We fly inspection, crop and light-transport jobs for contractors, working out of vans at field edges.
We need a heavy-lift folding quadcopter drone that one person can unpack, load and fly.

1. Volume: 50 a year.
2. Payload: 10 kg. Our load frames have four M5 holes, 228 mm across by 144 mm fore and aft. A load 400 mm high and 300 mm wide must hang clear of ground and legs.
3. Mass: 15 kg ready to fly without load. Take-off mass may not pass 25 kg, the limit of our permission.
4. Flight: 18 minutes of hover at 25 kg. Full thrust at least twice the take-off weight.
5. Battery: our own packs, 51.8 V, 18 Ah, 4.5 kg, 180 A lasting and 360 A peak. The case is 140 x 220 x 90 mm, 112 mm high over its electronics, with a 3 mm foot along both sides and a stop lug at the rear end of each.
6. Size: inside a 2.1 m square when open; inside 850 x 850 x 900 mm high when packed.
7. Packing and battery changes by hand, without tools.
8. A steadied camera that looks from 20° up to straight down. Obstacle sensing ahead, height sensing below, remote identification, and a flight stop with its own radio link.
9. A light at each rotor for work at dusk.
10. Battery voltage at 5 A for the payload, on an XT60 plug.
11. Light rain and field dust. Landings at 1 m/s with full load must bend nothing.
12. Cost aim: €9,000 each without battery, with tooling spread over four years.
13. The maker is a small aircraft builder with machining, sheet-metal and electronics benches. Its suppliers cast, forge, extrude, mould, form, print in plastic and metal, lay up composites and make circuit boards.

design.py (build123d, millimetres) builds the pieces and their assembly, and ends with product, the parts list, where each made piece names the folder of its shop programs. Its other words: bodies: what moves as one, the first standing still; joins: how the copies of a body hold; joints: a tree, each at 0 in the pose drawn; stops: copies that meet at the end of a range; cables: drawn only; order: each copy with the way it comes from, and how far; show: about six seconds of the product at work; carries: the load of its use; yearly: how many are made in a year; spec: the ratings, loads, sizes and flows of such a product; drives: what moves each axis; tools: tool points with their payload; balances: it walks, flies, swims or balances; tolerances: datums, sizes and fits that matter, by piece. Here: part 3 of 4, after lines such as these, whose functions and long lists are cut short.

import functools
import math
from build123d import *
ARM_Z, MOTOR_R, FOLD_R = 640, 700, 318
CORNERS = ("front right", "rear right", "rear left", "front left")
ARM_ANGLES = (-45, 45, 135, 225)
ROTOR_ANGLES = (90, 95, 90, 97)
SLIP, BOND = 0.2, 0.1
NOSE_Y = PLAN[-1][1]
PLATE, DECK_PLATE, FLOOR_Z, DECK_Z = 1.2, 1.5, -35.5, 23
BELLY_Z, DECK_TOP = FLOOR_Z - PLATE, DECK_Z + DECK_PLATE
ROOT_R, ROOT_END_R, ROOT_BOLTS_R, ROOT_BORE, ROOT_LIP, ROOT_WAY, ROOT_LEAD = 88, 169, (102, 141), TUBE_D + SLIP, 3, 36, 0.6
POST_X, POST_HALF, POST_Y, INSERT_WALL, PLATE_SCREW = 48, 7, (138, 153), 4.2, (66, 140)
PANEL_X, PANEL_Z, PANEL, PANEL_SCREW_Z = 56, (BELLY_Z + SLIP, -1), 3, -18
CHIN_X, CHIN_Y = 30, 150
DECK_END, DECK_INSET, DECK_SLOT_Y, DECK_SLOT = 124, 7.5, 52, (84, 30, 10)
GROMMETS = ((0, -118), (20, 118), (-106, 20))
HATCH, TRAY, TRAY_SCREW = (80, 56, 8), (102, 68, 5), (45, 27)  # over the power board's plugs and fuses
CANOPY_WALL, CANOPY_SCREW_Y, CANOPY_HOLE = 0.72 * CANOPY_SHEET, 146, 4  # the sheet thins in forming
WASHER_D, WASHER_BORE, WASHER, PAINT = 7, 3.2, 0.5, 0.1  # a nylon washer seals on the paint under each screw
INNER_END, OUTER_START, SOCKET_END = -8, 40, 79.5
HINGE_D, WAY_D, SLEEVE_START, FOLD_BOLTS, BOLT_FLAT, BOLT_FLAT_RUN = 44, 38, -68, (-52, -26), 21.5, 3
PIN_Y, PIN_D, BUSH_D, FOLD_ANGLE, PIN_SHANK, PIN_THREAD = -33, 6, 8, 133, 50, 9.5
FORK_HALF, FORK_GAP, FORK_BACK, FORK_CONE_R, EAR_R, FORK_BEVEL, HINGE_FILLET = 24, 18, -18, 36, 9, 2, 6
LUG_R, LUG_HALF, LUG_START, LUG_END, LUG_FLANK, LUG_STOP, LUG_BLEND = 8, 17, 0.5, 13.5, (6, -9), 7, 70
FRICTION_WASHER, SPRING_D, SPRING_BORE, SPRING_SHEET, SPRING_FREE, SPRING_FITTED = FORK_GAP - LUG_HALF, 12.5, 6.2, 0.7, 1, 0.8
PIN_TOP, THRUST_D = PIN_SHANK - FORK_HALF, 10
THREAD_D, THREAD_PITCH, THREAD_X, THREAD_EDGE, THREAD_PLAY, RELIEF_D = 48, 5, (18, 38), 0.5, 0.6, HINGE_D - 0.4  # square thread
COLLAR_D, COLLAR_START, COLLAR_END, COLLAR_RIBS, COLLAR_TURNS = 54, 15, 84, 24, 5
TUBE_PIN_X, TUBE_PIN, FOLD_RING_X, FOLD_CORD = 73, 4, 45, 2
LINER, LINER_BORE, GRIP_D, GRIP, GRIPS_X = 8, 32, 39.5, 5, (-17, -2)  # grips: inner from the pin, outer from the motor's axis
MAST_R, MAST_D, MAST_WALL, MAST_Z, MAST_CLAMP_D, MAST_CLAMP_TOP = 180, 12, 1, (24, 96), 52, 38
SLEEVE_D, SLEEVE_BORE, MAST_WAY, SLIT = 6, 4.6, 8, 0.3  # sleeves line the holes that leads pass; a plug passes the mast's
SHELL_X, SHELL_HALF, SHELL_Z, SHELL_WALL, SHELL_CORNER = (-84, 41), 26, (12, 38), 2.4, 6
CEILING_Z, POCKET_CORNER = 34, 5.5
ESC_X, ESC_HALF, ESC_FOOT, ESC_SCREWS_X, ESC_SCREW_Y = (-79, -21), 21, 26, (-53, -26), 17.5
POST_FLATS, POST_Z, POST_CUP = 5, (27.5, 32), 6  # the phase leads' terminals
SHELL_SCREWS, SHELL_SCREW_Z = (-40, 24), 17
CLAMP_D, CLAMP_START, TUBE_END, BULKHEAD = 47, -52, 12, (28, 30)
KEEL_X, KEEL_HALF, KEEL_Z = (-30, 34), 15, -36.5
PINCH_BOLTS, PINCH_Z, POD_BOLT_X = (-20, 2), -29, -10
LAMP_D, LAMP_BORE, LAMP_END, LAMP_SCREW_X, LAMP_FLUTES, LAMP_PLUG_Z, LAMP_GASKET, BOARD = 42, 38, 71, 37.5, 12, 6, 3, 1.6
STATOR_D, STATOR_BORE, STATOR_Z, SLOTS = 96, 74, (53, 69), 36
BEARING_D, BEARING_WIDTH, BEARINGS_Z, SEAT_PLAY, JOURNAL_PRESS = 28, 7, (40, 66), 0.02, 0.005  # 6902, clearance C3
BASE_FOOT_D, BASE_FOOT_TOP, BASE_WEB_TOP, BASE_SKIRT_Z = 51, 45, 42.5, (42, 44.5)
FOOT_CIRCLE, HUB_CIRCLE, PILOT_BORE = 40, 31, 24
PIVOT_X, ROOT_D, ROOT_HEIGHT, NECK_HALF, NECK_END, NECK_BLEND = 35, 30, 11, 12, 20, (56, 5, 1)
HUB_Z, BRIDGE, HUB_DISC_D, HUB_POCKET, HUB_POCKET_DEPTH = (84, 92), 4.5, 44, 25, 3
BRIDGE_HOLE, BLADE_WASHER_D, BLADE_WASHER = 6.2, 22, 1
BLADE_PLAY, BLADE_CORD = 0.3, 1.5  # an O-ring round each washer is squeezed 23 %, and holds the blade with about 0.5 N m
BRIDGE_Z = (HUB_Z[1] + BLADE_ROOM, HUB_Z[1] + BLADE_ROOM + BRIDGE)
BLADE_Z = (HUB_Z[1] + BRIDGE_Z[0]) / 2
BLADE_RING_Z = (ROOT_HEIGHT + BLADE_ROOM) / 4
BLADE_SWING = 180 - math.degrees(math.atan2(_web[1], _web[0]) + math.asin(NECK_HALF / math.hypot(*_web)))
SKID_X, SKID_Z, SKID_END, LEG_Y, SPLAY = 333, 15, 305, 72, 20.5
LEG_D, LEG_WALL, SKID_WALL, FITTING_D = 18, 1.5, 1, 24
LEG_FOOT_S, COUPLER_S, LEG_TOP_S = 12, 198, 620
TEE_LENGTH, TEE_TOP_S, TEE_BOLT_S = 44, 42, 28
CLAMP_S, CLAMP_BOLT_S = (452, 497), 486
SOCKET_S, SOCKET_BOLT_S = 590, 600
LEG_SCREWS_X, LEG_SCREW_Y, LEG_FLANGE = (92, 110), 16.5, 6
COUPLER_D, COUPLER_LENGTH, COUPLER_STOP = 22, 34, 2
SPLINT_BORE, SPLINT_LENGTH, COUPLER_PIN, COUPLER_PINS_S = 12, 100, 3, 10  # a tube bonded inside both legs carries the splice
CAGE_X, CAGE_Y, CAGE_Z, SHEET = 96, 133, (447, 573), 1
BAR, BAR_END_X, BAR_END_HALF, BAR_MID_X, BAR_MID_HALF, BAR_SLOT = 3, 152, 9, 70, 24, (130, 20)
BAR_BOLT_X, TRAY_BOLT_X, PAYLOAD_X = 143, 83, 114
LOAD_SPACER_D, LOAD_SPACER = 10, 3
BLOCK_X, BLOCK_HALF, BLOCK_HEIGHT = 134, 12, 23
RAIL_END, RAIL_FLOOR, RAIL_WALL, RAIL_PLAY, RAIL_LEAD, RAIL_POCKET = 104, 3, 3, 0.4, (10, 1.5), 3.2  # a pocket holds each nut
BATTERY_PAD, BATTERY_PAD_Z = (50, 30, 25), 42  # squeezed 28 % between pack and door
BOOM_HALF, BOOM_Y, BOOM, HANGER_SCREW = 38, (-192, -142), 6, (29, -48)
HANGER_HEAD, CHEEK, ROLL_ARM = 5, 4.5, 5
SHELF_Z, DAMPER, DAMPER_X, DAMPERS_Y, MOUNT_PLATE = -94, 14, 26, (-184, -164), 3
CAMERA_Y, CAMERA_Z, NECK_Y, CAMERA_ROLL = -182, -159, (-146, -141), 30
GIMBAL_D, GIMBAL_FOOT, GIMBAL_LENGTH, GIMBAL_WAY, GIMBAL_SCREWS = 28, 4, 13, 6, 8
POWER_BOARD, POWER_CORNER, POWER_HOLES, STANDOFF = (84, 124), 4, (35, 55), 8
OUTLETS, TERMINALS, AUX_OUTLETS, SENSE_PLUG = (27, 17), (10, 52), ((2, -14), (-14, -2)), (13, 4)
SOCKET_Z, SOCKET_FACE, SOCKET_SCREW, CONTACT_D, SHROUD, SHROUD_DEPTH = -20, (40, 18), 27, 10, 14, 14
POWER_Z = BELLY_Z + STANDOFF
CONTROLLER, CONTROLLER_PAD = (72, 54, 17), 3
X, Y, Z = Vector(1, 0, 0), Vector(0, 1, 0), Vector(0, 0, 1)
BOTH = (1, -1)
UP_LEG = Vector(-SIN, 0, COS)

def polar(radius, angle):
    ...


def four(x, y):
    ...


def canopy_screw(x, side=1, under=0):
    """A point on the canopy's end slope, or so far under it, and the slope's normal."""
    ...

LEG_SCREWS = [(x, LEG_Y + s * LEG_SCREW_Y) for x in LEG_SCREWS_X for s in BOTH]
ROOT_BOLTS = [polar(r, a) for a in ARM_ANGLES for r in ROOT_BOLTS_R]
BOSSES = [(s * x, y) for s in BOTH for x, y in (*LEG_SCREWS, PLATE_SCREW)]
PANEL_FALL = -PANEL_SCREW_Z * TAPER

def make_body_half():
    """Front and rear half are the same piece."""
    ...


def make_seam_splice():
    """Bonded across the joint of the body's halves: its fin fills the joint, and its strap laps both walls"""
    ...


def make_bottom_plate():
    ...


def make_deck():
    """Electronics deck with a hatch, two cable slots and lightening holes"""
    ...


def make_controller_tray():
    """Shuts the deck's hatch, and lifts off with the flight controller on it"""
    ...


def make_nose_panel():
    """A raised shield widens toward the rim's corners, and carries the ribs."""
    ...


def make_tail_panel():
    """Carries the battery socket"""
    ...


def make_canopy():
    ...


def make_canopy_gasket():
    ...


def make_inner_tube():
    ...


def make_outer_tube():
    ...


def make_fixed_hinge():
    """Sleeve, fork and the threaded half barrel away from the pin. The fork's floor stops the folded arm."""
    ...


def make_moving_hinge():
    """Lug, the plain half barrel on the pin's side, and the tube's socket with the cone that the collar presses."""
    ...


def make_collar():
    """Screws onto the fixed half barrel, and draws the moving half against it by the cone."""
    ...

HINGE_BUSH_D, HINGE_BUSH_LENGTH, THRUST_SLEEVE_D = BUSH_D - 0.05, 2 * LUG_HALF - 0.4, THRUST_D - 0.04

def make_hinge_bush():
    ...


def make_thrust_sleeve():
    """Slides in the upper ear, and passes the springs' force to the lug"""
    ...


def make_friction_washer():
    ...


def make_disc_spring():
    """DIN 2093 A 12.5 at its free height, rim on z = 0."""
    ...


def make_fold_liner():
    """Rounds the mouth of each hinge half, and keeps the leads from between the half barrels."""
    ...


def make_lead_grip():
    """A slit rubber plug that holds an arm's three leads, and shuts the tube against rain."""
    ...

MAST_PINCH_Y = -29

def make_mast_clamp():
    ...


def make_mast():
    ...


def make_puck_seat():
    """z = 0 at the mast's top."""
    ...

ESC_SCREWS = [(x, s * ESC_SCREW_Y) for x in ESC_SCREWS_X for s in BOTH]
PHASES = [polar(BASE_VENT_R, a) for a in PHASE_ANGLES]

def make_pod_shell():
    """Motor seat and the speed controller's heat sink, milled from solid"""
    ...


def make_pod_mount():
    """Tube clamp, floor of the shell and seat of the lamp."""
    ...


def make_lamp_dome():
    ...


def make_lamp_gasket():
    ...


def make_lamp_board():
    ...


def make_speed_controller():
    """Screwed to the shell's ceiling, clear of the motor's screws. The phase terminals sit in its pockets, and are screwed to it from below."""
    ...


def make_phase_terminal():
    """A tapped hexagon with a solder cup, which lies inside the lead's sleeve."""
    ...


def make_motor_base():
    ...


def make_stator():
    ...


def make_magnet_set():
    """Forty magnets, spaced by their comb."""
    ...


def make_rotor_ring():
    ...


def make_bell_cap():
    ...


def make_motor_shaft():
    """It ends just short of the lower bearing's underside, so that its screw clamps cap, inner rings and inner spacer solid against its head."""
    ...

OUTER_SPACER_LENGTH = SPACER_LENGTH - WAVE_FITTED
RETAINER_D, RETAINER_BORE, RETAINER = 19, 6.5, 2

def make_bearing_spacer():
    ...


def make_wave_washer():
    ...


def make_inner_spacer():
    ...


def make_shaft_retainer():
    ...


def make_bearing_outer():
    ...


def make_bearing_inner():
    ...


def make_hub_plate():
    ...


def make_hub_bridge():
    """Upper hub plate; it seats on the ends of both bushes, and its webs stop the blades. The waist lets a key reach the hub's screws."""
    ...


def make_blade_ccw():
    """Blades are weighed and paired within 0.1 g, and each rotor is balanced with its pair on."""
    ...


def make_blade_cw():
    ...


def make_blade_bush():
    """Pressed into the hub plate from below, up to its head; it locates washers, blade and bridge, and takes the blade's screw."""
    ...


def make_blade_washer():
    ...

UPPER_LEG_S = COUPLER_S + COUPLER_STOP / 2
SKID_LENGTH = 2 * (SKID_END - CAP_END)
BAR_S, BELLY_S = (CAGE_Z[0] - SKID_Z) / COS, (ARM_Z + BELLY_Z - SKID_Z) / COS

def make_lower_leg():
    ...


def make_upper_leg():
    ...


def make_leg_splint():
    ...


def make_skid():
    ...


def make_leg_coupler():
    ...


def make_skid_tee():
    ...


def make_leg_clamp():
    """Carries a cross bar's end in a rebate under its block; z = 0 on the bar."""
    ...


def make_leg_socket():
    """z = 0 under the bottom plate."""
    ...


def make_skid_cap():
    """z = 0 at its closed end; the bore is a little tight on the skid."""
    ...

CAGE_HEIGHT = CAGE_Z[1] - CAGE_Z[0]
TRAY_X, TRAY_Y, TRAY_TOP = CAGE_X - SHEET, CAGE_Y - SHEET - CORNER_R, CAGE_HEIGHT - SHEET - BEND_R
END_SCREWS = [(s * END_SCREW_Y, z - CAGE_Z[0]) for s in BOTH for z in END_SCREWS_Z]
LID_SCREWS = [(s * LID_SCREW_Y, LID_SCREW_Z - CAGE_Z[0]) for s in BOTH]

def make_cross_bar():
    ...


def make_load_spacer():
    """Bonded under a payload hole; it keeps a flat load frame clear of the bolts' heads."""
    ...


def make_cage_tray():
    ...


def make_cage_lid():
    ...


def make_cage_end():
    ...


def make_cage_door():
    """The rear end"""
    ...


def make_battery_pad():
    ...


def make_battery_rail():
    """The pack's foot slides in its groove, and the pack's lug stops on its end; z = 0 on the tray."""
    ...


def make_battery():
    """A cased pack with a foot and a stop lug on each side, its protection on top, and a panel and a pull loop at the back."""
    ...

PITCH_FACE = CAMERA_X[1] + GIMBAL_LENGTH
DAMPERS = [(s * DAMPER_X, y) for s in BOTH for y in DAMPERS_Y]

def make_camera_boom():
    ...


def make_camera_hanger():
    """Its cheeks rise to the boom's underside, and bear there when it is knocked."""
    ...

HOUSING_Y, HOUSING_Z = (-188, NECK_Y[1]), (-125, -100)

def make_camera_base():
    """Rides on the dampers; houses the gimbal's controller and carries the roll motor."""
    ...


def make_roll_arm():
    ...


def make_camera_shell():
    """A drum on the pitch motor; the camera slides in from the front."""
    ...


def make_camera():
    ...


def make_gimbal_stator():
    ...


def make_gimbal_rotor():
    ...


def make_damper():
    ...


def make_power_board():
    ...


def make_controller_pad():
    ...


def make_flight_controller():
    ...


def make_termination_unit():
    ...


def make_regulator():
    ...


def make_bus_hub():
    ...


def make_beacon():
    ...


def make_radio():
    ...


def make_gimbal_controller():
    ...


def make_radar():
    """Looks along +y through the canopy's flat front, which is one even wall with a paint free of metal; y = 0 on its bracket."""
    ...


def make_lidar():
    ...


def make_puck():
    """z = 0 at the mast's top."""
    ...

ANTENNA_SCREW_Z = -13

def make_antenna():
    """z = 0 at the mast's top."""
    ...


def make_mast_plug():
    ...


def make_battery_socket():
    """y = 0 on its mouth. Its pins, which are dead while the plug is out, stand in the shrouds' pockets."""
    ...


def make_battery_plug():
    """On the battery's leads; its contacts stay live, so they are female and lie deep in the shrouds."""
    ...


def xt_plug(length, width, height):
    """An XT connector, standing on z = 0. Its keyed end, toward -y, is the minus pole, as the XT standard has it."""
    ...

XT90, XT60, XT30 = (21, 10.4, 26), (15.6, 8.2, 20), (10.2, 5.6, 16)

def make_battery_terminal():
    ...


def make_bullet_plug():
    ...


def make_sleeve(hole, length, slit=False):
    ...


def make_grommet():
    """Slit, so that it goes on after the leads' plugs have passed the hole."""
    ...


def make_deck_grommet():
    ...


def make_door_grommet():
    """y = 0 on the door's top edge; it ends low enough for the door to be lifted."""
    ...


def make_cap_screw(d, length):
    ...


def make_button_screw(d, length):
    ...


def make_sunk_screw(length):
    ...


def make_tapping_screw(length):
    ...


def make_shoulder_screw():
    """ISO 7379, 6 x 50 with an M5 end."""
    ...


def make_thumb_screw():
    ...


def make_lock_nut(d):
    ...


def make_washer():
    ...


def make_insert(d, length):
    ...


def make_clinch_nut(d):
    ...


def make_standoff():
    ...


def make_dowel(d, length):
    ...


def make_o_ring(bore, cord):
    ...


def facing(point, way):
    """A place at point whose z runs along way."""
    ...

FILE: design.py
def each(frames, *places):
    return [frame * place for frame in frames for place in places]


def through(frames, middles, way, half):
    """Places of the heads and of the nuts of bolts that clamp a width of 2 x half; the heads lie toward way."""
    return [each(frames, *[facing(Vector(m) + way * s * half, way * s) for m in middles]) for s in BOTH]


BODY, CAGE = Pos(0, 0, ARM_Z), Pos(0, 0, CAGE_Z[0])
ENDS = [BODY * Rot(0, 0, 180), BODY]
ARMS = [BODY * Rot(0, 0, a) for a in ARM_ANGLES]
HINGES, PODS, MASTS = (each(ARMS, Pos(r, 0, 0)) for r in (FOLD_R, MOTOR_R, MAST_R))
ROTORS = [pod * Rot(0, 0, a) for pod, a in zip(PODS, ROTOR_ANGLES)]
PIVOTS = each(ROTORS, *[Rot(0, 0, a) * Pos(PIVOT_X, 0, 0) for a in (0, 180)])
CW, CCW = (0, 1, 4, 5), (2, 3, 6, 7)
MAST_TOPS = [BODY * Pos(*polar(MAST_R, a), MAST_Z[1]) for a in ARM_ANGLES]
ANTENNAS = [MAST_TOPS[0], MAST_TOPS[1] * Rot(0, 0, 180)]
SIDES = [Rot(0, 0, 0), Rot(0, 0, 180)]
FEET = each(SIDES, *[Pos(SKID_X, s * LEG_Y, SKID_Z) for s in BOTH])
LEGS = each(FEET, Rot(0, -SPLAY, 0))
SKIDS = each(SIDES, Pos(SKID_X, 0, SKID_Z) * Rot(0, -SPLAY, 0))
LEG_CLAMPS, LEG_SOCKETS = (each(FEET, Pos(UP_LEG * s)) for s in (BAR_S, BELLY_S))
ROLL = BODY * Pos(0, CAMERA_Y, CAMERA_Z) * Rot(0, -CAMERA_ROLL, 0)
ROLL_MOTOR = BODY * Location(Plane(origin=(0, NECK_Y[0], CAMERA_Z), x_dir=X, z_dir=-Y))
GIMBAL_MOTORS = [ROLL_MOTOR, ROLL * Location(Plane(origin=X * PITCH_FACE, x_dir=Z, z_dir=-X))]
GIMBAL_ROTORS = [ROLL * Location(Plane(origin=Y * (NECK_Y[0] - CAMERA_Y), x_dir=Z, z_dir=-Y)), GIMBAL_MOTORS[1]]
POWER, DECK = BODY * Pos(0, 0, POWER_Z + BOARD), BODY * Pos(0, 0, DECK_TOP)
TRAY_PLACE, DOOR = DECK * Pos(0, 0, PLATE), CAGE * Rot(0, 0, 180) * Pos(0, -CAGE_Y, 0)
SOCKET, RADAR_Y = BODY * Pos(0, NOSE_Y + PANEL, SOCKET_Z), POST_Y[0] + PANEL_FALL - 0.03
OUTLET_PLACES = [(math.copysign(OUTLETS[0], x), math.copysign(OUTLETS[1], y)) for x, y in (polar(1, a) for a in ARM_ANGLES)]
PAYLOAD_PLUG = BODY * facing((-137, 20, -82), (-0.5, 0, -0.87))
BULLETS = [BODY * facing((-168, 20, -106), (-0.4, 0, -0.92)), BODY * facing((-164, 26, -106), (0, 0, -1))]

AT = {}
# The inner tubes are bonded into body and fixed hinge, in a jig that holds the pins upright; their cross bolts are a second load path.
# The root bolts clamp deck and bottom plate on the body's bosses. Nuts on a bare tube fitting are only drawn snug.
AT["Root bolt"], AT["Root nut"] = through([BODY], [(x, y, (DECK_TOP + BELLY_Z) / 2) for x, y in ROOT_BOLTS], Z, (DECK_TOP - BELLY_Z) / 2)
AT["Hinge bolt"], AT["Hinge bolt nut"] = through(HINGES, [X * x for x in FOLD_BOLTS], -Y, BOLT_FLAT)
AT["Pod bolt"], AT["Pod bolt nut"] = through(PODS, [X * POD_BOLT_X], -Y, CLAMP_D / 2 + 0.5)
AT["Pinch bolt"], AT["Pinch nut"] = through(PODS, [(x, 0, PINCH_Z) for x in PINCH_BOLTS], -Y, KEEL_HALF)
AT["Mast bolt"], AT["Mast nut"] = through(MASTS, [Y * MAST_PINCH_Y], Z, 7)
AT["Leg bolt"], AT["Leg nut"] = through(LEGS, [Z * s for s in (TEE_BOLT_S, CLAMP_BOLT_S, SOCKET_BOLT_S)], -Y, FITTING_D / 2 + 0.2)
AT["Skid bolt"], AT["Skid nut"] = through(LEGS, [(0, 0, 0)], -X, FITTING_D / 2 + 0.2)
AT["Bar bolt"], AT["Bar nut"] = through([CAGE], [(x, y, (BLOCK_HEIGHT - 2 - BAR) / 2) for x, y in four(BAR_BOLT_X, LEG_Y)], -Z, (BLOCK_HEIGHT - 2 + BAR) / 2)
AT["Tray bolt"], AT["Tray nut"] = through([CAGE], [(x, y, (RAIL_FLOOR + SHEET - BAR) / 2) for x, y in four(TRAY_BOLT_X, LEG_Y)], -Z,
                                          (RAIL_FLOOR + SHEET + BAR) / 2)
AT["Hinge pin"] = each(HINGES, Pos(0, PIN_Y, PIN_TOP))
AT["Hinge pin nut"] = each(HINGES, facing((0, PIN_Y, -FORK_HALF), -Z))
AT["Fold spring"] = each(HINGES, *[facing((0, PIN_Y, PIN_TOP - SPRING_FITTED), Z * s) for s in (-1, 1)])
AT["Tube pin"] = each(HINGES, *[facing((TUBE_PIN_X, s * (HINGE_D / 2 - SLIP - TUBE_PIN), 0), Y * s) for s in BOTH])
AT["Coupler pin"] = each(LEGS, *[facing((0, -COUPLER_D / 2, COUPLER_S + s * COUPLER_PINS_S), Y) for s in BOTH])
AT["Phase terminal"] = each(PODS, *[Pos(*at, POST_Z[0]) for at in PHASES])
AT["Phase screw, thread lock"] = each(PODS, *[facing((*at, ESC_FOOT), -Z) for at in PHASES])
AT["Controller screw, thread lock"] = each(PODS, *[facing((*at, ESC_FOOT), -Z) for at in ESC_SCREWS])
AT["Deck nut"] = each([BODY], *[facing((x, y, DECK_Z), -Z) for x, y in four(*TRAY_SCREW)])
AT["Hatch screw, thread lock"] = each([TRAY_PLACE], *[Pos(x, y, 0) for x, y in four(*TRAY_SCREW)])
AT["Body insert"] = each(ENDS, *[facing((x, y, FLOOR_Z), -Z) for x, y in BOSSES])
AT["Plate screw, thread lock"] = each([BODY], *[facing((x, y, BELLY_Z), -Z) for x, y in four(*PLATE_SCREW)])
AT["Chin nut"] = each([BODY], *[Pos(x, y, FLOOR_Z) for x, y in four(CHIN_X, CHIN_Y)])
AT["Leg screw, thread lock"] = each(SIDES, *[facing((x, y + (s - 1) * LEG_Y, ARM_Z + BELLY_Z - LEG_FLANGE), -Z) for s in BOTH for x, y in LEG_SCREWS])
AT["Chin screw, thread lock"] = each(ENDS, *[facing((s * CHIN_X, CHIN_Y, BELLY_Z - BOOM), -Z) for s in BOTH])
AT["Canopy insert"] = each(ENDS, *[facing(*canopy_screw(s * POST_X, under=CANOPY_WALL)) for s in BOTH])
AT["Canopy screw"] = each(ENDS, *[facing(*canopy_screw(s * POST_X, under=-PAINT - WASHER)) for s in BOTH])
AT["Canopy washer"] = each(ENDS, *[facing(*canopy_screw(s * POST_X, under=-PAINT)) for s in BOTH])
AT["Panel screw, thread lock"] = each(ENDS, *[facing((s * POST_X, NOSE_Y + PANEL, PANEL_SCREW_Z), Y) for s in BOTH])
AT["Panel insert"] = each(ENDS, *[facing((s * POST_X, NOSE_Y - PANEL_FALL - 0.03, PANEL_SCREW_Z), Y) for s in BOTH])
AT["Radar insert"] = each(ENDS[:1], *[facing((s * POST_X, RADAR_Y + 0.06, PANEL_SCREW_Z), -Y) for s in BOTH])
AT["Radar screw, thread lock"] = each(ENDS[:1], *[facing((s * POST_X, RADAR_Y - 2, PANEL_SCREW_Z), -Y) for s in BOTH])
AT["Socket screw, thread lock"] = each([SOCKET], *[facing((s * SOCKET_SCREW, 0, 0), Y) for s in BOTH])
AT["Standoff"] = each([BODY], *[Pos(x, y, BELLY_Z) for x, y in four(*POWER_HOLES)])
AT["Board screw, thread lock"] = each([POWER], *[Pos(x, y, 0) for x, y in four(*POWER_HOLES)])
AT["Pod insert"] = each(PODS, *[facing((x, s * (SHELL_HALF - SHELL_WALL - SLIP), SHELL_SCREW_Z), Y * s) for x in SHELL_SCREWS for s in BOTH])
AT["Shell screw, thread lock"] = each(PODS, *[facing((x, s * SHELL_HALF, SHELL_SCREW_Z), Y * s) for x in SHELL_SCREWS for s in BOTH])
AT["Lamp screw"] = each(PODS, *[facing((LAMP_SCREW_X, s * CLAMP_D / 2, 0), Y * s) for s in BOTH])
AT["Motor screw, thread lock"] = each(PODS, *[facing((*polar(FOOT_CIRCLE / 2, a), CEILING_Z), -Z) for a in ARM_ANGLES])
AT["Shaft screw, thread lock"] = each(ROTORS, facing(Z * (BEARINGS_Z[0] - RETAINER), -Z))
AT["Hub screw, thread lock"] = each(ROTORS, *[Pos(*polar(HUB_CIRCLE / 2, a), HUB_Z[1]) for a in ARM_ANGLES])
AT["Blade screw, thread lock"] = each(PIVOTS, Pos(0, 0, BRIDGE_Z[1]))
AT["Antenna screw, thread lock"] = each(ANTENNAS, facing((MAST_D / 2 + 8, 0, ANTENNA_SCREW_Z), X))
AT["Cage nut"] = each([CAGE], *[facing((s * (TRAY_X - SHEET), y, z), -X * s) for s in BOTH for y, z in END_SCREWS + LID_SCREWS])
AT["Cage screw, thread lock"] = each([CAGE], *[facing((s * CAGE_X, y, z), X * s) for s in BOTH for y, z in END_SCREWS[2:] + LID_SCREWS])
AT["Door screw"] = each([CAGE], *[facing((s * CAGE_X, y, z), X * s) for s in BOTH for y, z in END_SCREWS[:2]])
AT["Boom insert"] = each([BODY], *[facing((s * HANGER_SCREW[0], BOOM_Y[0], HANGER_SCREW[1]), -Y) for s in BOTH])
AT["Hanger screw, thread lock"] = each(AT["Boom insert"], Pos(0, 0, HANGER_HEAD))
AT["Neck screw, thread lock"] = each([ROLL_MOTOR], *[facing((s * GIMBAL_SCREWS, 0, NECK_Y[0] - NECK_Y[1]), -Z) for s in BOTH])
AT["Gimbal screw, thread lock"] = (each(GIMBAL_MOTORS[1:], *[facing((s * GIMBAL_SCREWS, 0, -ROLL_ARM), -Z) for s in BOTH])
                      + each(GIMBAL_ROTORS[:1], *[Pos(s * GIMBAL_SCREWS, 0, GIMBAL_LENGTH + ROLL_ARM) for s in BOTH]))
AT["Camera screw, thread lock"] = each(GIMBAL_ROTORS[1:], *[Pos(s * GIMBAL_SCREWS, 0, GIMBAL_LENGTH + MOUNT_PLATE) for s in BOTH])
AT["Skid cap"] = each(SKIDS, *[facing(Y * s * SKID_END, -Y * s) for s in BOTH])


def copies(part, places):
    return [place * part for place in places]


if __name__ == "__main__":
    nut, m4_insert, m3_insert, tapping = make_lock_nut(4), make_insert(4, 8), make_insert(3, 4), make_tapping_screw(13)
    leg_bolt, m3_screw, m3_short = make_button_screw(4, 30), make_button_screw(3, 8), make_button_screw(3, 6)
    m4_screw, m4_short, m3_cap = make_cap_screw(4, 16), make_button_screw(4, 10), make_cap_screw(3, 8)
    assembly = Compound(children=[
        *copies(make_body_half(), ENDS),  # Body half
        *copies(make_seam_splice(), ENDS[::-1]),  # Seam splice
        BODY * Pos(0, 0, BELLY_Z) * make_bottom_plate(),  # Bottom plate-1
        BODY * Pos(0, 0, DECK_Z) * make_deck(),  # Deck-1
        ENDS[0] * Pos(0, NOSE_Y, 0) * make_nose_panel(),  # Nose panel-1
        ENDS[1] * Pos(0, NOSE_Y, 0) * make_tail_panel(),  # Tail panel-1
        BODY * make_canopy(),  # Canopy-1
        BODY * make_canopy_gasket(),  # Canopy gasket-1
        *copies(make_inner_tube(), each(ARMS, Pos(ROOT_R, 0, 0))),  # Inner tube
        *copies(make_fixed_hinge(), HINGES),  # Fixed hinge
        *copies(make_moving_hinge(), HINGES),  # Moving hinge
        *copies(make_collar(), HINGES),  # Collar
        *copies(make_o_ring(HINGE_D, FOLD_CORD), each(HINGES, facing(X * FOLD_RING_X, X))),  # Collar O-ring
        *copies(make_shoulder_screw(), AT["Hinge pin"]),  # Hinge pin
        *copies(make_hinge_bush(), each(HINGES, Pos(0, PIN_Y, -HINGE_BUSH_LENGTH / 2))),  # Hinge bush
        *copies(make_friction_washer(), each(HINGES, Pos(0, PIN_Y, -FORK_GAP))),  # Friction washer
        *copies(make_thrust_sleeve(), each(HINGES, Pos(0, PIN_Y, LUG_HALF))),  # Thrust sleeve
        *copies(make_disc_spring(), AT["Fold spring"]),  # Fold spring
        *copies(make_fold_liner(), each(HINGES, Pos(-LINER, 0, 0), Pos(LUG_START, 0, 0))),  # Fold liner
        *copies(make_lead_grip(), each(HINGES, Pos(GRIPS_X[0], 0, 0), Pos(MOTOR_R - FOLD_R + GRIPS_X[1], 0, 0) * Rot(180, 0, 0))),  # Lead grip
        *copies(make_outer_tube(), each(HINGES, Pos(OUTER_START, 0, 0))),  # Outer tube
        *copies(make_mast_clamp(), MASTS),  # Mast clamp
        *copies(make_sleeve(MAST_WAY, 6, slit=True), each([*MASTS[:2], MASTS[3]], Pos(0, 0, MAST_Z[0] - 6))),  # Mast grommet
        *copies(make_mast(), each([*MASTS[:2], MASTS[3]], Pos(0, 0, MAST_Z[0]))),  # Mast
        MASTS[2] * Pos(0, 0, MAST_CLAMP_TOP) * make_mast_plug(),  # Mast plug-1
        MAST_TOPS[3] * make_puck_seat(),  # Puck seat-1
        MAST_TOPS[3] * make_puck(),  # Satellite receiver-1

        *copies(make_antenna(), ANTENNAS),  # Antenna
        *copies(make_pod_mount(), PODS),  # Pod mount
        *copies(make_pod_shell(), PODS),  # Pod shell
        *copies(make_speed_controller(), PODS),  # Speed controller
        *copies(make_lamp_board(), each(PODS, Location(Plane(origin=X * BULKHEAD[1], x_dir=Y, z_dir=X)))),  # Lamp board
        *copies(make_lamp_gasket(), each(PODS, facing(X * (BULKHEAD[1] + BOARD), X))),  # Lamp gasket
        *copies(make_lamp_dome(), PODS),  # Lamp dome
        *copies(make_motor_base(), PODS),  # Motor base
        *copies(make_sleeve(SLEEVE_D, 14), each(PODS, *[Pos(*at, POST_Z[1]) for at in PHASES])),  # Phase grommet
        *copies(make_phase_terminal(), AT["Phase terminal"]),  # Phase terminal
        *copies(make_stator(), PODS),  # Stator
        *copies(make_bearing_outer(), each(PODS, *[Pos(0, 0, z) for z in BEARINGS_Z])),  # Bearing outer ring
        *copies(make_bearing_inner(), each(PODS, *[Pos(0, 0, z) for z in BEARINGS_Z])),  # Bearing inner ring
        *copies(make_bearing_spacer(), each(PODS, Pos(0, 0, BEARINGS_Z[1] - OUTER_SPACER_LENGTH))),  # Bearing spacer
        *copies(make_wave_washer(), each(PODS, Pos(0, 0, BEARINGS_Z[0] + BEARING_WIDTH))),  # Wave washer
        *copies(make_inner_spacer(), each(ROTORS, Pos(0, 0, BEARINGS_Z[0] + BEARING_WIDTH))),  # Inner spacer
        *copies(make_bell_cap(), ROTORS),  # Bell cap
        *copies(make_rotor_ring(), ROTORS),  # Rotor ring
        *copies(make_magnet_set(), ROTORS),  # Rotor magnets
        *copies(make_motor_shaft(), ROTORS),  # Motor shaft
        *copies(make_shaft_retainer(), each(ROTORS, Pos(0, 0, BEARINGS_Z[0] - RETAINER))),  # Shaft retainer
        *copies(make_hub_plate(), ROTORS),  # Hub plate
        *copies(make_hub_bridge(), ROTORS),  # Hub bridge
        *copies(make_blade_bush(), PIVOTS),  # Blade bush
        *copies(make_blade_washer(), each(PIVOTS, Pos(0, 0, HUB_Z[1]), Pos(0, 0, BRIDGE_Z[0] - BLADE_WASHER))),  # Blade washer
        *copies(make_o_ring(BLADE_WASHER_D, BLADE_CORD), each(PIVOTS, *[Pos(0, 0, BLADE_Z + s * BLADE_RING_Z) for s in (-1, 1)])),  # Blade O-ring
        *copies(make_blade_cw(), each([PIVOTS[k] for k in CW], Pos(0, 0, BLADE_Z))),  # Propeller blade CW
        *copies(make_blade_ccw(), each([PIVOTS[k] for k in CCW], Pos(0, 0, BLADE_Z))),  # Propeller blade CCW
        *copies(make_leg_socket(), LEG_SOCKETS),  # Leg socket
        *copies(make_upper_leg(), each(LEGS, Pos(0, 0, UPPER_LEG_S))),  # Upper leg
        *copies(make_leg_coupler(), each(LEGS, Pos(0, 0, COUPLER_S))),  # Leg coupler
        *copies(make_leg_splint(), each(LEGS, Pos(0, 0, COUPLER_S - SPLINT_LENGTH / 2))),  # Leg splint
        *copies(make_lower_leg(), each(LEGS, Pos(0, 0, LEG_FOOT_S))),  # Lower leg
        *copies(make_leg_clamp(), LEG_CLAMPS),  # Leg clamp
        *copies(make_skid_tee(), LEGS),  # Skid tee
        *copies(make_skid(), each(SKIDS, Location(Plane(origin=-Y * SKID_LENGTH / 2, x_dir=Z, z_dir=Y)))),  # Skid
        *copies(make_skid_cap(), AT["Skid cap"]),  # Skid cap
        *copies(make_cross_bar(), [CAGE * Pos(0, s * LEG_Y, -BAR) for s in BOTH]),  # Cross bar
        *copies(make_load_spacer(), [CAGE * Pos(x, y, -BAR - LOAD_SPACER) for x, y in four(PAYLOAD_X, LEG_Y)]),  # Load spacer
        CAGE * make_cage_tray(),  # Cage tray-1
        CAGE * make_cage_lid(),  # Cage lid-1
        CAGE * Pos(0, -CAGE_Y, 0) * make_cage_end(),  # Cage end-1
        DOOR * make_cage_door(),  # Cage door-1
        DOOR * Location(Plane(origin=(0, SHEET, BATTERY_PAD_Z), x_dir=X, z_dir=Y)) * make_battery_pad(),  # Battery pad-1
        *copies(make_battery_rail(), [CAGE * side * Pos(0, 0, SHEET) for side in SIDES]),  # Battery rail
        CAGE * Pos(0, 0, SHEET + RAIL_FLOOR) * make_battery(),  # Battery-1
        BODY * make_camera_boom(),  # Camera boom-1
        BODY * make_camera_hanger(),  # Camera hanger-1
        *copies(make_damper(), [BODY * Pos(x, y, SHELF_Z) for x, y in DAMPERS]),  # Damper
        BODY * make_camera_base(),  # Camera base-1
        BODY * Pos(0, -163, HOUSING_Z[0] + 3) * make_gimbal_controller(),  # Gimbal controller-1
        *copies(make_gimbal_stator(), GIMBAL_MOTORS),  # Gimbal motor stator
        *copies(make_gimbal_rotor(), GIMBAL_ROTORS),  # Gimbal motor rotor
        ROLL * make_roll_arm(),  # Roll arm-1
        ROLL * make_camera_shell(),  # Camera shell-1
        ROLL * make_camera(),  # Camera-1
        BODY * Pos(0, 0, POWER_Z) * make_power_board(),  # Power board-1
        *copies(xt_plug(*XT90), [POWER * Pos(x, y, 0) * Rot(0, 0, 180 if x < 0 else 0) for x, y in OUTLET_PLACES]),  # Arm plug
        *copies(xt_plug(*XT30), [POWER * Pos(x, y, 0) for x, y in AUX_OUTLETS]),  # Auxiliary plug
        *copies(make_battery_terminal(), [POWER * Pos(s * TERMINALS[0], TERMINALS[1], 0) for s in BOTH]),  # Battery terminal
        SOCKET * make_battery_socket(),  # Battery socket-1
        SOCKET * make_battery_plug(),  # Battery plug-1
        PAYLOAD_PLUG * xt_plug(*XT60),  # Payload plug-1
        *copies(make_bullet_plug(), BULLETS),  # Payload signal plug
        *copies(make_grommet(), [BODY * Pos(x, y, BELLY_Z) for x, y in GROMMETS]),  # Grommet
        *copies(make_deck_grommet(), [BODY * Pos(0, s * DECK_SLOT_Y, DECK_Z) for s in BOTH]),  # Deck grommet
        CAGE * Location(Plane(origin=(0, CAGE_Y, CAGE_HEIGHT), x_dir=X, z_dir=-Y)) * make_door_grommet(),  # Door grommet-1
        DECK * make_controller_tray(),  # Controller tray-1
        TRAY_PLACE * make_controller_pad(),  # Controller pad-1
        TRAY_PLACE * Pos(0, 0, CONTROLLER_PAD) * make_flight_controller(),  # Flight controller-1
        DECK * Pos(-80, 0, 0) * make_termination_unit(),  # Termination unit-1
        DECK * Pos(80, 0, 0) * make_radio(),  # Radio-1
        DECK * Pos(0, 98, 0) * make_regulator(),  # Regulator-1
        DECK * Pos(0, -100, 0) * make_bus_hub(),  # Bus hub-1
        DECK * Pos(-62, -106, 0) * make_beacon(),  # Identification beacon-1
        ENDS[0] * Pos(0, RADAR_Y, 0) * make_radar(),  # Radar-1
        BODY * Pos(0, CHIN_Y, BELLY_Z) * make_lidar(),  # Lidar-1
        *copies(make_cap_screw(4, 70), AT["Root bolt"]),  # Root bolt
        *copies(nut, AT["Root nut"]),  # Root nut
        *copies(make_cap_screw(4, 50), AT["Hinge bolt"]),  # Hinge bolt
        *copies(nut, AT["Hinge bolt nut"]),  # Hinge bolt nut
        *copies(make_lock_nut(5), AT["Hinge pin nut"]),  # Hinge pin nut
        *copies(make_dowel(TUBE_PIN, TUBE_PIN), AT["Tube pin"]),  # Tube pin
        *copies(make_dowel(COUPLER_PIN, COUPLER_D), AT["Coupler pin"]),  # Coupler pin
        *copies(make_button_screw(3, 5), AT["Phase screw, thread lock"]),  # Phase screw, thread lock
        *copies(make_button_screw(3, 12), AT["Controller screw, thread lock"]),  # Controller screw, thread lock
        *copies(make_clinch_nut(3), AT["Deck nut"]),  # Deck nut
        *copies(m3_short, AT["Hatch screw, thread lock"]),  # Hatch screw, thread lock
        *copies(make_cap_screw(4, 55), AT["Pod bolt"]),  # Pod bolt
        *copies(nut, AT["Pod bolt nut"]),  # Pod bolt nut
        *copies(make_button_screw(4, 35), AT["Pinch bolt"]),  # Pinch bolt
        *copies(nut, AT["Pinch nut"]),  # Pinch nut
        *copies(make_button_screw(4, 20), AT["Mast bolt"]),  # Mast bolt
        *copies(nut, AT["Mast nut"]),  # Mast nut
        *copies(leg_bolt, AT["Leg bolt"]),  # Leg bolt
        *copies(nut, AT["Leg nut"]),  # Leg nut
        *copies(leg_bolt, AT["Skid bolt"]),  # Skid bolt
        *copies(nut, AT["Skid nut"]),  # Skid nut
        *copies(leg_bolt, AT["Bar bolt"]),  # Bar bolt
        *copies(nut, AT["Bar nut"]),  # Bar nut
        *copies(make_button_screw(4, 14), AT["Tray bolt"]),  # Tray bolt
        *copies(nut, AT["Tray nut"]),  # Tray nut
        *copies(m4_insert, AT["Body insert"]),  # Body insert
        *copies(m4_screw, AT["Leg screw, thread lock"]),  # Leg screw, thread lock
        *copies(m4_short, AT["Plate screw, thread lock"]),  # Plate screw, thread lock
        *copies(make_clinch_nut(4), AT["Chin nut"]),  # Chin nut
        *copies(make_cap_screw(4, 12), AT["Chin screw, thread lock"]),  # Chin screw, thread lock
        *copies(m3_insert, AT["Canopy insert"]),  # Canopy insert
        *copies(make_washer(), AT["Canopy washer"]),  # Canopy washer
        *copies(m3_screw, AT["Canopy screw"]),  # Canopy screw
        *copies(m3_insert, AT["Panel insert"]),  # Panel insert
        *copies(m3_screw, AT["Panel screw, thread lock"]),  # Panel screw, thread lock
        *copies(m3_insert, AT["Radar insert"]),  # Radar insert
        *copies(m3_screw, AT["Radar screw, thread lock"]),  # Radar screw, thread lock
        *copies(m3_screw, AT["Socket screw, thread lock"]),  # Socket screw, thread lock
        *copies(make_standoff(), AT["Standoff"]),  # Standoff
        *copies(m3_screw, AT["Board screw, thread lock"]),  # Board screw, thread lock
        *copies(make_insert(4, 6), AT["Pod insert"]),  # Pod insert
        *copies(m4_short, AT["Shell screw, thread lock"]),  # Shell screw, thread lock
        *copies(tapping, AT["Lamp screw"]),  # Lamp screw
        *copies(make_sunk_screw(10), AT["Motor screw, thread lock"]),  # Motor screw, thread lock
        *copies(make_button_screw(6, 12), AT["Shaft screw, thread lock"]),  # Shaft screw, thread lock
        *copies(m4_screw, AT["Hub screw, thread lock"]),  # Hub screw, thread lock
        *copies(make_button_screw(6, 12), AT["Blade screw, thread lock"]),  # Blade screw, thread lock
        *copies(m3_cap, AT["Antenna screw, thread lock"]),  # Antenna screw, thread lock
        *copies(make_clinch_nut(3), AT["Cage nut"]),  # Cage nut
        *copies(m3_short, AT["Cage screw, thread lock"]),  # Cage screw, thread lock
        *copies(make_thumb_screw(), AT["Door screw"]),  # Door screw
        *copies(m3_insert, AT["Boom insert"]),  # Boom insert
        *copies(make_cap_screw(3, 10), AT["Hanger screw, thread lock"]),  # Hanger screw, thread lock
        *copies(make_cap_screw(2, 8), AT["Neck screw, thread lock"]),  # Neck screw, thread lock
        *copies(make_cap_screw(2, 8), AT["Gimbal screw, thread lock"]),  # Gimbal screw, thread lock
        *copies(make_cap_screw(2, 6), AT["Camera screw, thread lock"]),  # Camera screw, thread lock
    ])


# ---- Product

def point(place, at=(0, 0, 0)):
    return [round(v, 2) for v in (place * Pos(at)).position]


def heading(place, way=Z):
    return [round(v, 4) for v in (place * Pos(way)).position - place.position]


def names(piece, k=0, count=1):
    """The k-th set of count copies."""
    return [f"{piece}-{k * count + i + 1}" for i in range(count)]


def one(piece, k=0):
    return f"{piece}-{k + 1}"


def made(material, finish, **more):
    return {"material": material, "finish": finish, **more}


def bought(name, grams=None, finish=None, **more):
    return {"bought": name, **({"grams": grams} if grams else {}), **({"finish": finish} if finish else {}), **more}


def fits(*seats):
    """Close bands on a turned piece, each as (band, diameter, height)."""
    return {"features": [{"at": [d / 2, 0, z], "size": band} for band, d, z in seats]}


def tapped(d, pitch, start, end, male=False):
    return {"male": male, "d": d, "pitch": pitch, "from": list(start), "to": list(end)}


NYLON, BLACK = "#1f2023 plastic", "#1f2024 anodised"
AL, AL_HARD, AL_SHEET, STEEL = "aluminium 6061-T6", "aluminium 7075-T6", "aluminium 5052-H32", "stainless steel 303"
LIFT_MOTOR = "frameless brushless outrunner motor 9616, 36 coils and 40 magnets, 100 rpm/V, 52 V 2500 W, sensorless"
GIMBAL_MOTOR = "brushless gimbal motor 2204, 12 V, hollow shaft, with magnetic encoder"
MADE = {
    **{n: made("PA12", NYLON) for n in ("Nose panel", "Tail panel", "Seam splice", "Collar", "Mast clamp", "Puck seat", "Pod mount", "Leg socket", "Leg clamp",
                                        "Skid tee", "Battery rail", "Camera boom", "Camera hanger", "Camera base", "Roll arm", "Camera shell")},
    **{n: made("carbon fibre", "#1d1e21 plastic") for n in ("Bottom plate", "Deck", "Controller tray")},
    **{n: made(AL, BLACK) for n in ("Inner tube", "Mast")},
    "Skid": made(AL_HARD, BLACK),
    **{n: made(AL, BLACK) for n in ("Fixed hinge", "Moving hinge")},
    **{n: made(AL, BLACK) for n in ("Pod shell", "Leg coupler")},
    **{n: made(AL_SHEET, BLACK) for n in ("Cage tray", "Cage lid", "Cage end", "Cage door")},
    "Body half": made("PA6-GF30", NYLON),
    "Canopy": made("ASA", "#b9bbbd paint"),
    "Cross bar": made(AL_HARD, "aluminium"),
    "Hinge bush": made("brass C360", "brass"),
    "Thrust sleeve": made("brass C360", "brass"),
    "Friction washer": made("phenolic laminate", "#4a3222 plastic"),
    "Lamp dome": made("resin", "clear"),
    "Lamp gasket": made("foam", "black rubber"),  # closed-cell silicone sponge
    "Lamp board": made("FR4", "white plastic"),
    "Power board": made("FR4", "green plastic"),
    "Motor base": made(AL, BLACK, threads=[tapped(4, 0.7, (*polar(FOOT_CIRCLE / 2, a), SHELL_Z[1]), (*polar(FOOT_CIRCLE / 2, a), BASE_FOOT_TOP))
                                           for a in ARM_ANGLES]),
    "Bell cap": made(AL_HARD, BLACK),
    "Rotor ring": made("mild steel S235", "#26272c paint"),
    "Motor shaft": made(STEEL, "stainless steel"),
    "Bearing spacer": made(AL, "aluminium"),
    "Inner spacer": made(AL_HARD, "aluminium"),
    "Shaft retainer": made(STEEL, "stainless steel"),
    "Hub plate": made(AL_HARD, BLACK),
    "Hub bridge": made(AL_HARD, BLACK),
    "Blade bush": made(STEEL, "stainless steel"),
    "Blade washer": made("acetal (POM)", "black plastic"),
    "Propeller blade CW": made("PA6-GF30", "#2c2d30 plastic"),
    "Propeller blade CCW": made("PA6-GF30", "#2c2d30 plastic"),
    "Skid cap": made("rubber EPDM", "black rubber"),
    "Battery pad": made("foam", "black rubber"),
    "Controller pad": made("foam", "black rubber"),
}
BOUGHT = {
    "Outer tube": bought("woven carbon tube 40 x 37, cut and drilled", 100, "#1d1e21 plastic", material="carbon fibre"),
    "Upper leg": bought("roll-wrapped carbon tube 18 x 15, cut and drilled", 51, "#1d1e21 plastic", material="carbon fibre"),
    "Lower leg": bought("roll-wrapped carbon tube 18 x 15, cut and drilled", 22, "#1d1e21 plastic", material="carbon fibre"),
    "Leg splint": bought("roll-wrapped carbon tube 14.8 x 12, cut and drilled", 9, "#1d1e21 plastic", material="carbon fibre"),
    "Fold spring": bought("disc spring DIN 2093 A 12.5 x 6.2 x 0.7", 0.5, "stainless steel", material="stainless spring steel 301", flexible=True),
    "Wave washer": bought("wave spring washer 27.5 x 24 x 0.3 for a 28 bearing, 3 free, 60 N at 1.5", 0.4, "blackened steel", material="spring steel", flexible=True),
    "Fold liner": bought("sleeve grommet, hole 38, 8 long", 2.7, "black rubber", material="rubber EPDM"),
    "Lead grip": bought("slit cable seal insert 39.5 x 5 with three holes", 6, "black rubber", material="rubber EPDM"),
    "Phase terminal": bought("solder-on screw terminal M3, 5 across flats, 80 A", 1, "brass", material="brass C360",
                             threads=[tapped(3, 0.5, (0, 0, 0), (0, 0, POST_Z[1] - POST_Z[0]))]),
    "Canopy gasket": bought("self-adhesive silicone sponge strip 2.4 x 2.4", 5, "black rubber", material="foam"),
    "Stator": bought(LIFT_MOTOR, 310, "copper"),
    "Rotor magnets": bought(LIFT_MOTOR, 66, "nickel"),
    "Speed controller": bought("potted sensorless speed controller, 14S 60 V, limited to 80 A, with 12 V lamp output", 60, "#23303c plastic"),
    "Bearing outer ring": bought("BEARING 6902"),
    "Bearing inner ring": bought("BEARING 6902"),
    "Battery": bought("lithium battery 14S 51.8 V 18 Ah, 180 A lasting, 360 A peak, with protection and thermistor", 4500, "#c2c5ca plastic"),
    "Battery socket": bought("keyed anti-spark panel socket with 10 mm contacts, 80 V, 180 A lasting, 360 A peak", 34, "black plastic",
                             threads=[tapped(3, 0.5, (s * SOCKET_SCREW, -PANEL, 0), (s * SOCKET_SCREW, -PANEL - 7, 0)) for s in BOTH]),
    "Battery plug": bought("keyed anti-spark plug with 10 mm contacts, 80 V, 180 A lasting, 360 A peak", 34, "#e08a1e plastic"),
    "Battery terminal": bought("solder-in screw terminal M6 with 6 AWG lug, 180 A lasting, 360 A peak", 18, "brass"),
    "Arm plug": bought("connector XT90, board socket with its plug, 45 A lasting, 90 A peak", 14, "#e8b021 plastic"),
    "Auxiliary plug": bought("connector XT30, board socket with its plug, 15 A", 2, "#e8b021 plastic"),
    "Payload plug": bought("female plug XT60 on its lead", 4, "#e0562a plastic"),
    "Payload signal plug": bought("bullet plug 4 mm on its lead", 2, "black plastic"),
    "Flight controller": bought("flight controller 5 V 3 W, with gyros, accelerometers and barometer", 70, "#2b2d33 plastic"),
    "Termination unit": bought("flight termination unit 5 V 1 W, with its own receiver and backup cell", 35, "#b3261e plastic"),
    "Radio": bought("control and video radio 12 V 10 W, with camera port and fan", 75, "#1d1e21 plastic"),
    "Regulator": bought("DC converter 60 V to 12 V 5 A and 5 V 3 A", 55, "#34363b plastic"),
    "Bus hub": bought("CAN and power hub board in a case, 12 V 1 W, five ports", 28, "#1d1e21 plastic"),
    "Identification beacon": bought("remote identification beacon 12 V 0.5 W", 10, "#1d1e21 plastic"),
    "Radar": bought("obstacle radar 77 GHz, 12 V 2.5 W", 55, "#1d1e21 plastic"),
    "Lidar": bought("single-beam terrain lidar 5 V 0.7 W", 18, "black plastic"),
    "Satellite receiver": bought("GNSS receiver with compass, 5 V 0.5 W", 35, "white plastic"),
    "Antenna": bought("helical antenna 22 x 62 for a 12 mm mast", 18, "#131416 plastic",
                      threads=[tapped(3, 0.5, (MAST_D / 2, 0, ANTENNA_SCREW_Z), (12, 0, ANTENNA_SCREW_Z))]),
    "Camera": bought("HD camera 19 x 19, 12 V 2 W", 12, "#0c0d10 plastic"),
    "Gimbal controller": bought("two-axis gimbal controller 12 V 1.5 A", 7, "#23303c plastic"),
    "Gimbal motor stator": bought(GIMBAL_MOTOR, 13, BLACK, threads=[tapped(2, 0.4, (s * GIMBAL_SCREWS, 0, 0), (s * GIMBAL_SCREWS, 0, GIMBAL_FOOT))
            for s in BOTH]),
    "Gimbal motor rotor": bought(GIMBAL_MOTOR, 11, BLACK, threads=[tapped(2, 0.4, (s * GIMBAL_SCREWS, 0, GIMBAL_LENGTH),
            (s * GIMBAL_SCREWS, 0, GIMBAL_LENGTH - 5)) for s in BOTH]),
    "Damper": bought("silicone damping ball 13 x 14", 1, "#c9cacc rubber", material="silicone"),
    "Grommet": bought("slit cable grommet 12 x 1.2", 1, "black rubber", material="rubber EPDM"),
    "Deck grommet": bought("grommet edging strip for sheet 1.5, 210 long", 3, "black rubber", material="rubber EPDM"),
    "Door grommet": bought("self-adhesive grommet edging strip for sheet 1, 107 long", 1, "black rubber", material="rubber EPDM"),
    "Mast grommet": bought("slit sleeve grommet, hole 8, 6 long", 0.2, "black rubber", material="rubber EPDM"),
    "Phase grommet": bought("sleeve grommet, hole 6, 14 long", 0.2, "black rubber", material="rubber EPDM"),
    "Mast plug": bought("blanking plug 12", 1, "black rubber", material="rubber EPDM"),
    "Load spacer": bought("aluminium spacer 10 x 5.5 x 3", 0.4, "aluminium", material=AL),
    "Chin nut": bought("flanged nut M4 for bonding into carbon plate", 0.6, "stainless steel", material=STEEL,
                       threads=[tapped(4, 0.7, (0, 0, -0.9), (0, 0, 2))]),
    "Deck nut": bought("flanged nut M3 for bonding into carbon plate", 0.3, "stainless steel", material=STEEL,
                       threads=[tapped(3, 0.5, (0, 0, -0.9), (0, 0, 1.5))]),
    "Standoff": bought("flanged standoff M3x8 for bonding into carbon plate", 0.7, "stainless steel", material=STEEL,
                       threads=[tapped(3, 0.5, (0, 0, STANDOFF), (0, 0, 0))]),
    "Hinge pin": bought("shoulder screw ISO 7379 6 x 50, M5, ground", 14, "stainless steel", material="stainless steel 420",
                        threads=[tapped(5, 0.8, (0, 0, -PIN_SHANK), (0, 0, -PIN_SHANK - PIN_THREAD), True)]),
    "Door screw": bought("knurled thumb screw DIN 653 M3x8 with a nylon locking patch", 3, "blackened steel", material="stainless steel 304",
                         threads=[tapped(3, 0.5, (0, 0, 0), (0, 0, -8), True)]),
    **{n: bought(size, finish="blackened steel") for size, some in {
        "ISO10511 M4": ("Root nut", "Pinch nut", "Mast nut", "Leg nut", "Skid nut", "Bar nut", "Tray nut"),
        "ISO7380 M4x30": ("Leg bolt", "Skid bolt", "Bar bolt"),
        "ISO7380 M4x10": ("Shell screw, thread lock", "Plate screw, thread lock"), "ISO7380 M4x14": ("Tray bolt",), "ISO7380 M4x20": ("Mast bolt",),
        "ISO4762 M4x16": ("Leg screw, thread lock",),
        "ISO7380 M3x6": ("Cage screw, thread lock",)}.items() for n in some},
    **{n: bought(size, finish="stainless steel") for size, some in {
        "ISO4762 M4x16": ("Hub screw, thread lock",), "ISO7380 M6x12": ("Blade screw, thread lock",), "ISO7380 M3x8": ("Canopy screw",),
        "ISO4762 M4x50": ("Hinge bolt",), "ISO4762 M4x55": ("Pod bolt",), "ISO2338 4x4": ("Tube pin",), "ISO2338 3x22": ("Coupler pin",),
        "ISO4762 M3x10": ("Hanger screw, thread lock",)}.items() for n in some},
    **{n: bought(size) for size, some in {
        "ISO4762 M4x70": ("Root bolt",), "ISO7380 M4x35": ("Pinch bolt",), "ISO10511 M4": ("Hinge bolt nut", "Pod bolt nut"),
        "ISO7040 M5": ("Hinge pin nut",), "ISO4762 M4x12": ("Chin screw, thread lock",),
        "ISO7380 M3x8": ("Socket screw, thread lock", "Board screw, thread lock", "Panel screw, thread lock", "Radar screw, thread lock"),
        "ISO7380 M3x5": ("Phase screw, thread lock",), "ISO7380 M3x12": ("Controller screw, thread lock",), "ISO7380 M3x6": ("Hatch screw, thread lock",),
        "ISO4762 M3x8": ("Antenna screw, thread lock",), "TAPPING 2.9x13": ("Lamp screw",),
        "ISO10642 M4x10": ("Motor screw, thread lock",), "ISO7380 M6x12": ("Shaft screw, thread lock",),
        "ISO4762 M2x8": ("Neck screw, thread lock", "Gimbal screw, thread lock"), "ISO4762 M2x6": ("Camera screw, thread lock",),
        "INSERT M4x8": ("Body insert",), "INSERT M4x6": ("Pod insert",),
        "INSERT M3x4": ("Canopy insert", "Panel insert", "Radar insert", "Boom insert"),
        "CLINCH M3": ("Cage nut",), "ORING 44x2": ("Collar O-ring",),
        "ORING 22x1.5": ("Blade O-ring",), "NYLON M3": ("Canopy washer",)}.items() for n in some},
}


def blade(j):
    return one("Propeller blade CW", CW.index(j)) if j in CW else one("Propeller blade CCW", CCW.index(j))


def blade_joint(j):
    return f"{CORNERS[j // 2]} blade {'AB'[j % 2]}"


def of_arm(k, pieces):
    return [name for piece, count in pieces.items() for name in names(piece, k, count)]


# "glue" is epoxy at tubes, splints, pins, seam splices, load spacers, and the nuts and standoffs of the carbon plates;
# retaining compound at the hinge bushes and the upper bearings; polyurethane sealant
# under the body's halves and the panels; and peelable tape under the deck's units, pads, camera, gimbal controller and satellite receiver
# A collar comes off its thread but stays on its tube. The first arm to fold stops a degree short until its neighbour has been folded too.
bodies, joints, joins, stops, drives = {"frame": ["Bottom plate-1"]}, [], [], [], []
for k, corner in enumerate(CORNERS):
    arm, collar, rotor = f"{corner} arm", f"{corner} collar", f"{corner} rotor"
    bodies[arm] = of_arm(k, {"Moving hinge": 1, "Hinge bush": 1, "Outer tube": 1, "Tube pin": 2, "Pod mount": 1, "Pod shell": 1, "Speed controller": 1,
                             "Controller screw, thread lock": 4, "Phase terminal": 3, "Phase screw, thread lock": 3, "Wave washer": 1, "Lamp board": 1,
                             "Lamp gasket": 1, "Lamp dome": 1, "Motor base": 1, "Stator": 1, "Bearing outer ring": 2, "Bearing spacer": 1, "Pod bolt": 1,
                             "Pod bolt nut": 1, "Pinch bolt": 2,
                             "Pinch nut": 2, "Pod insert": 4, "Shell screw, thread lock": 4, "Lamp screw": 2, "Motor screw, thread lock": 4, "Phase grommet": 3})
    bodies[arm] += [one("Fold liner", 2 * k + 1), one("Lead grip", 2 * k + 1)]
    bodies[collar] = [one("Collar", k), one("Collar O-ring", k)]
    bodies[rotor] = of_arm(k, {"Bell cap": 1, "Rotor ring": 1, "Rotor magnets": 1, "Motor shaft": 1, "Shaft retainer": 1, "Bearing inner ring": 2,
                               "Hub plate": 1, "Hub bridge": 1,
                               "Blade bush": 2, "Blade washer": 4, "Blade O-ring": 4, "Inner spacer": 1,
                               "Shaft screw, thread lock": 1, "Hub screw, thread lock": 4, "Blade screw, thread lock": 2})
    stowed = {blade_joint(2 * k): 180 - ROTOR_ANGLES[k], blade_joint(2 * k + 1): -ROTOR_ANGLES[k]}
    joints += [{"name": f"{corner} fold", "type": "hinge", "on": "frame", "moves": arm, "at": point(HINGES[k], Y * PIN_Y), "axis": [0, 0, -1],
                "range": [0, FOLD_ANGLE], "holds_by": [one("Friction washer", k), one("Moving hinge", k)],
                "after": {collar: 360 * COLLAR_TURNS, **stowed}},
               {"name": collar, "type": "screw", "on": arm, "moves": collar, "at": point(HINGES[k], X * THREAD_X[1]), "axis": heading(ARMS[k], X),
                "pitch": THREAD_PITCH,
                "range": [0, 360 * COLLAR_TURNS], "comes_out": True, "holds_by": [one("Collar O-ring", k), one("Moving hinge", k)]},
               {"name": rotor, "type": "hinge", "on": arm, "moves": rotor, "at": point(PODS[k], Z * STATOR_Z[0]), "axis": [0, 0, -1 if 2 * k in CW else 1]}]
    stops += [{"joint": f"{corner} fold", "at": at, "between": [one("Moving hinge", k), one("Fixed hinge", k)]} for at in (0, FOLD_ANGLE)]
    drives.append({"joint": rotor, "by": [one("Stator", k), one("Rotor magnets", k)], "rated": 4, "peak": 7, "speed": 3800 * 6, "brake": False})
    for j in (2 * k, 2 * k + 1):
        bodies[blade_joint(j)] = [blade(j)]
        joints.append({"name": blade_joint(j), "type": "hinge", "on": rotor, "moves": blade_joint(j), "at": point(PIVOTS[j], Z * BLADE_Z), "axis": [0, 0, 1],
                       "range": [-round(BLADE_SWING, 1), round(BLADE_SWING, 1)], "holds_by": [one("Blade O-ring", 2 * j + 1), blade(j)]})
        stops += [{"joint": blade_joint(j), "at": s * round(BLADE_SWING, 1), "between": [blade(j), one("Hub bridge", k)]} for s in BOTH]
        joins += [[one("Bearing inner ring", j), one("Motor shaft", k), "press"], [one("Blade bush", j), one("Hub plate", k), "press"],
                  [one("Tube pin", j), one("Moving hinge", k), "glue"], [one("Coupler pin", j), one("Leg coupler", k), "glue"],
                  [one("Fold liner", j), one(("Fixed hinge", "Moving hinge")[j % 2], k), "glue"],
                  [one("Lead grip", j), one(("Inner tube", "Outer tube")[j % 2], k), "press"]]
    joins += [[one("Bearing outer ring", 2 * k + 1), one("Motor base", k), "glue"], [one("Inner tube", k), one("Body half", int(k in (1, 2))), "glue"]]
    joins += [[one(a, k), one(b, k), how] for a, b, how in (
        ("Fixed hinge", "Inner tube", "glue"), ("Friction washer", "Fixed hinge", "glue"), ("Hinge bush", "Moving hinge", "glue"),
        ("Outer tube", "Moving hinge", "glue"), ("Pod mount", "Outer tube", "clamp"), ("Mast clamp", "Inner tube", "clamp"), ("Stator", "Motor base", "glue"),
        ("Rotor ring", "Bell cap", "press"), ("Rotor magnets", "Rotor ring", "glue"), ("Motor shaft", "Bell cap", "press"),
        ("Upper leg", "Leg coupler", "glue"), ("Lower leg", "Leg coupler", "glue"), ("Leg splint", "Upper leg", "glue"), ("Leg splint", "Lower leg", "glue"))]
    joins += [[name, one("Pod mount", k), "press"] for name in names("Pod insert", k, 4)]
    joins += [[name, one("Pod shell", k), "press"] for name in names("Phase grommet", k, 3)]
    joins += [[one("Skid cap", k), one("Skid", k // 2), "press"], [one("Standoff", k), "Bottom plate-1", "glue"],
              [one("Load spacer", k), one("Cross bar", k // 2), "glue"],
              [one("Chin nut", k), "Bottom plate-1", "glue"], [one("Deck nut", k), "Deck-1", "glue"], [one("Seam splice", k // 2), one("Body half", k % 2), "glue"],
              [one("Canopy insert", k), one("Body half", k // 2), "press"], [one("Panel insert", k), one("Body half", k // 2), "press"],
              [one("Arm plug", k), "Power board-1", "solder"], [one("Damper", k), "Camera hanger-1", "snap"], [one("Damper", k), "Camera base-1", "snap"]]

for k in range(2):
    joins += [[name, one("Body half", k), "press"] for name in names("Body insert", k, 10)]
    joins += [[one("Boom insert", k), "Camera boom-1", "press"], [one("Radar insert", k), "Body half-1", "press"],
              [one("Body half", k), "Bottom plate-1", "glue"], [("Nose panel-1", "Tail panel-1")[k], one("Body half", k), "glue"],
              [one("Auxiliary plug", k), "Power board-1", "solder"], [one("Battery terminal", k), "Power board-1", "solder"],
              ["Canopy gasket-1", one("Body half", k), "glue"]]
joins += [[name, "Cage tray-1", "press"] for name in names("Cage nut", 0, 12)]
joins += [[name, "Bottom plate-1", "snap"] for name in names("Grommet", 0, 3)]
joins += [[name, "Deck-1", "snap"] for name in names("Deck grommet", 0, 2)] + [["Door grommet-1", "Cage door-1", "glue"], ["Battery pad-1", "Cage door-1", "glue"]]
joins += [[one(piece, i), one("Mast clamp", k), how] for piece, how in (("Mast", "glue"), ("Mast grommet", "press")) for i, k in enumerate((0, 1, 3))]
UNITS = ["Termination unit-1", "Radio-1", "Regulator-1", "Bus hub-1", "Identification beacon-1"]
joins += [[name, "Deck-1", "glue"] for name in UNITS]
joins += [["Controller pad-1", "Controller tray-1", "glue"], ["Flight controller-1", "Controller pad-1", "glue"], ["Puck seat-1", "Mast-3", "glue"],
          ["Satellite receiver-1", "Puck seat-1", "glue"], ["Mast plug-1", "Mast clamp-3", "press"],
          ["Battery plug-1", "Battery socket-1", "press"], ["Gimbal controller-1", "Camera base-1", "glue"], ["Camera-1", "Camera shell-1", "glue"]]

bodies["roll arm"] = ["Roll arm-1", "Gimbal motor rotor-1", "Gimbal motor stator-2", *names("Gimbal screw, thread lock", 0, 4)]
bodies["camera"] = ["Camera shell-1", "Camera-1", "Gimbal motor rotor-2", *names("Camera screw, thread lock", 0, 2)]
joints += [{"name": "camera roll", "type": "hinge", "on": "frame", "moves": "roll arm", "at": point(ROLL_MOTOR, Z * GIMBAL_FOOT), "axis": [0, 1, 0],
            "range": [CAMERA_ROLL - 35, CAMERA_ROLL + 35]},
           {"name": "camera pitch", "type": "hinge", "on": "roll arm", "moves": "camera", "at": point(GIMBAL_MOTORS[1], Z * GIMBAL_FOOT),
            "axis": heading(ROLL, -X), "range": [-90, 25]}]
drives += [{"joint": joint, "by": [one("Gimbal motor stator", k), one("Gimbal motor rotor", k)], "rated": 0.03, "peak": 0.06, "speed": 180, "brake": False}
           for k, joint in enumerate(("camera roll", "camera pitch"))]


# ---- Order of assembly

def put(some, way=None, travel=30, place=BODY, **more):
    step = {"put": [some] if isinstance(some, str) else some, **more}
    return step if way is None else {**step, "from": heading(place, way), "travel": travel}


def fit(piece, k=0, count=None, travel=20, way=Z):
    """Fasteners come in along their own axes; those that share a direction share a step."""
    steps, count = {}, count or len(AT[piece])
    for i in range(k * count, (k + 1) * count):
        steps.setdefault(tuple(v + 0 for v in heading(AT[piece][i], way)), []).append(one(piece, i))
    return [{"put": some, "from": list(direction), "travel": travel} for direction, some in steps.items()]


def bolted(bolt, nut, travel, k=0, count=None):
    return fit(bolt, k, count, travel) + fit(nut, k, count, 10)


def group(name, *steps):
    return {"group": name, "steps": list(steps)}
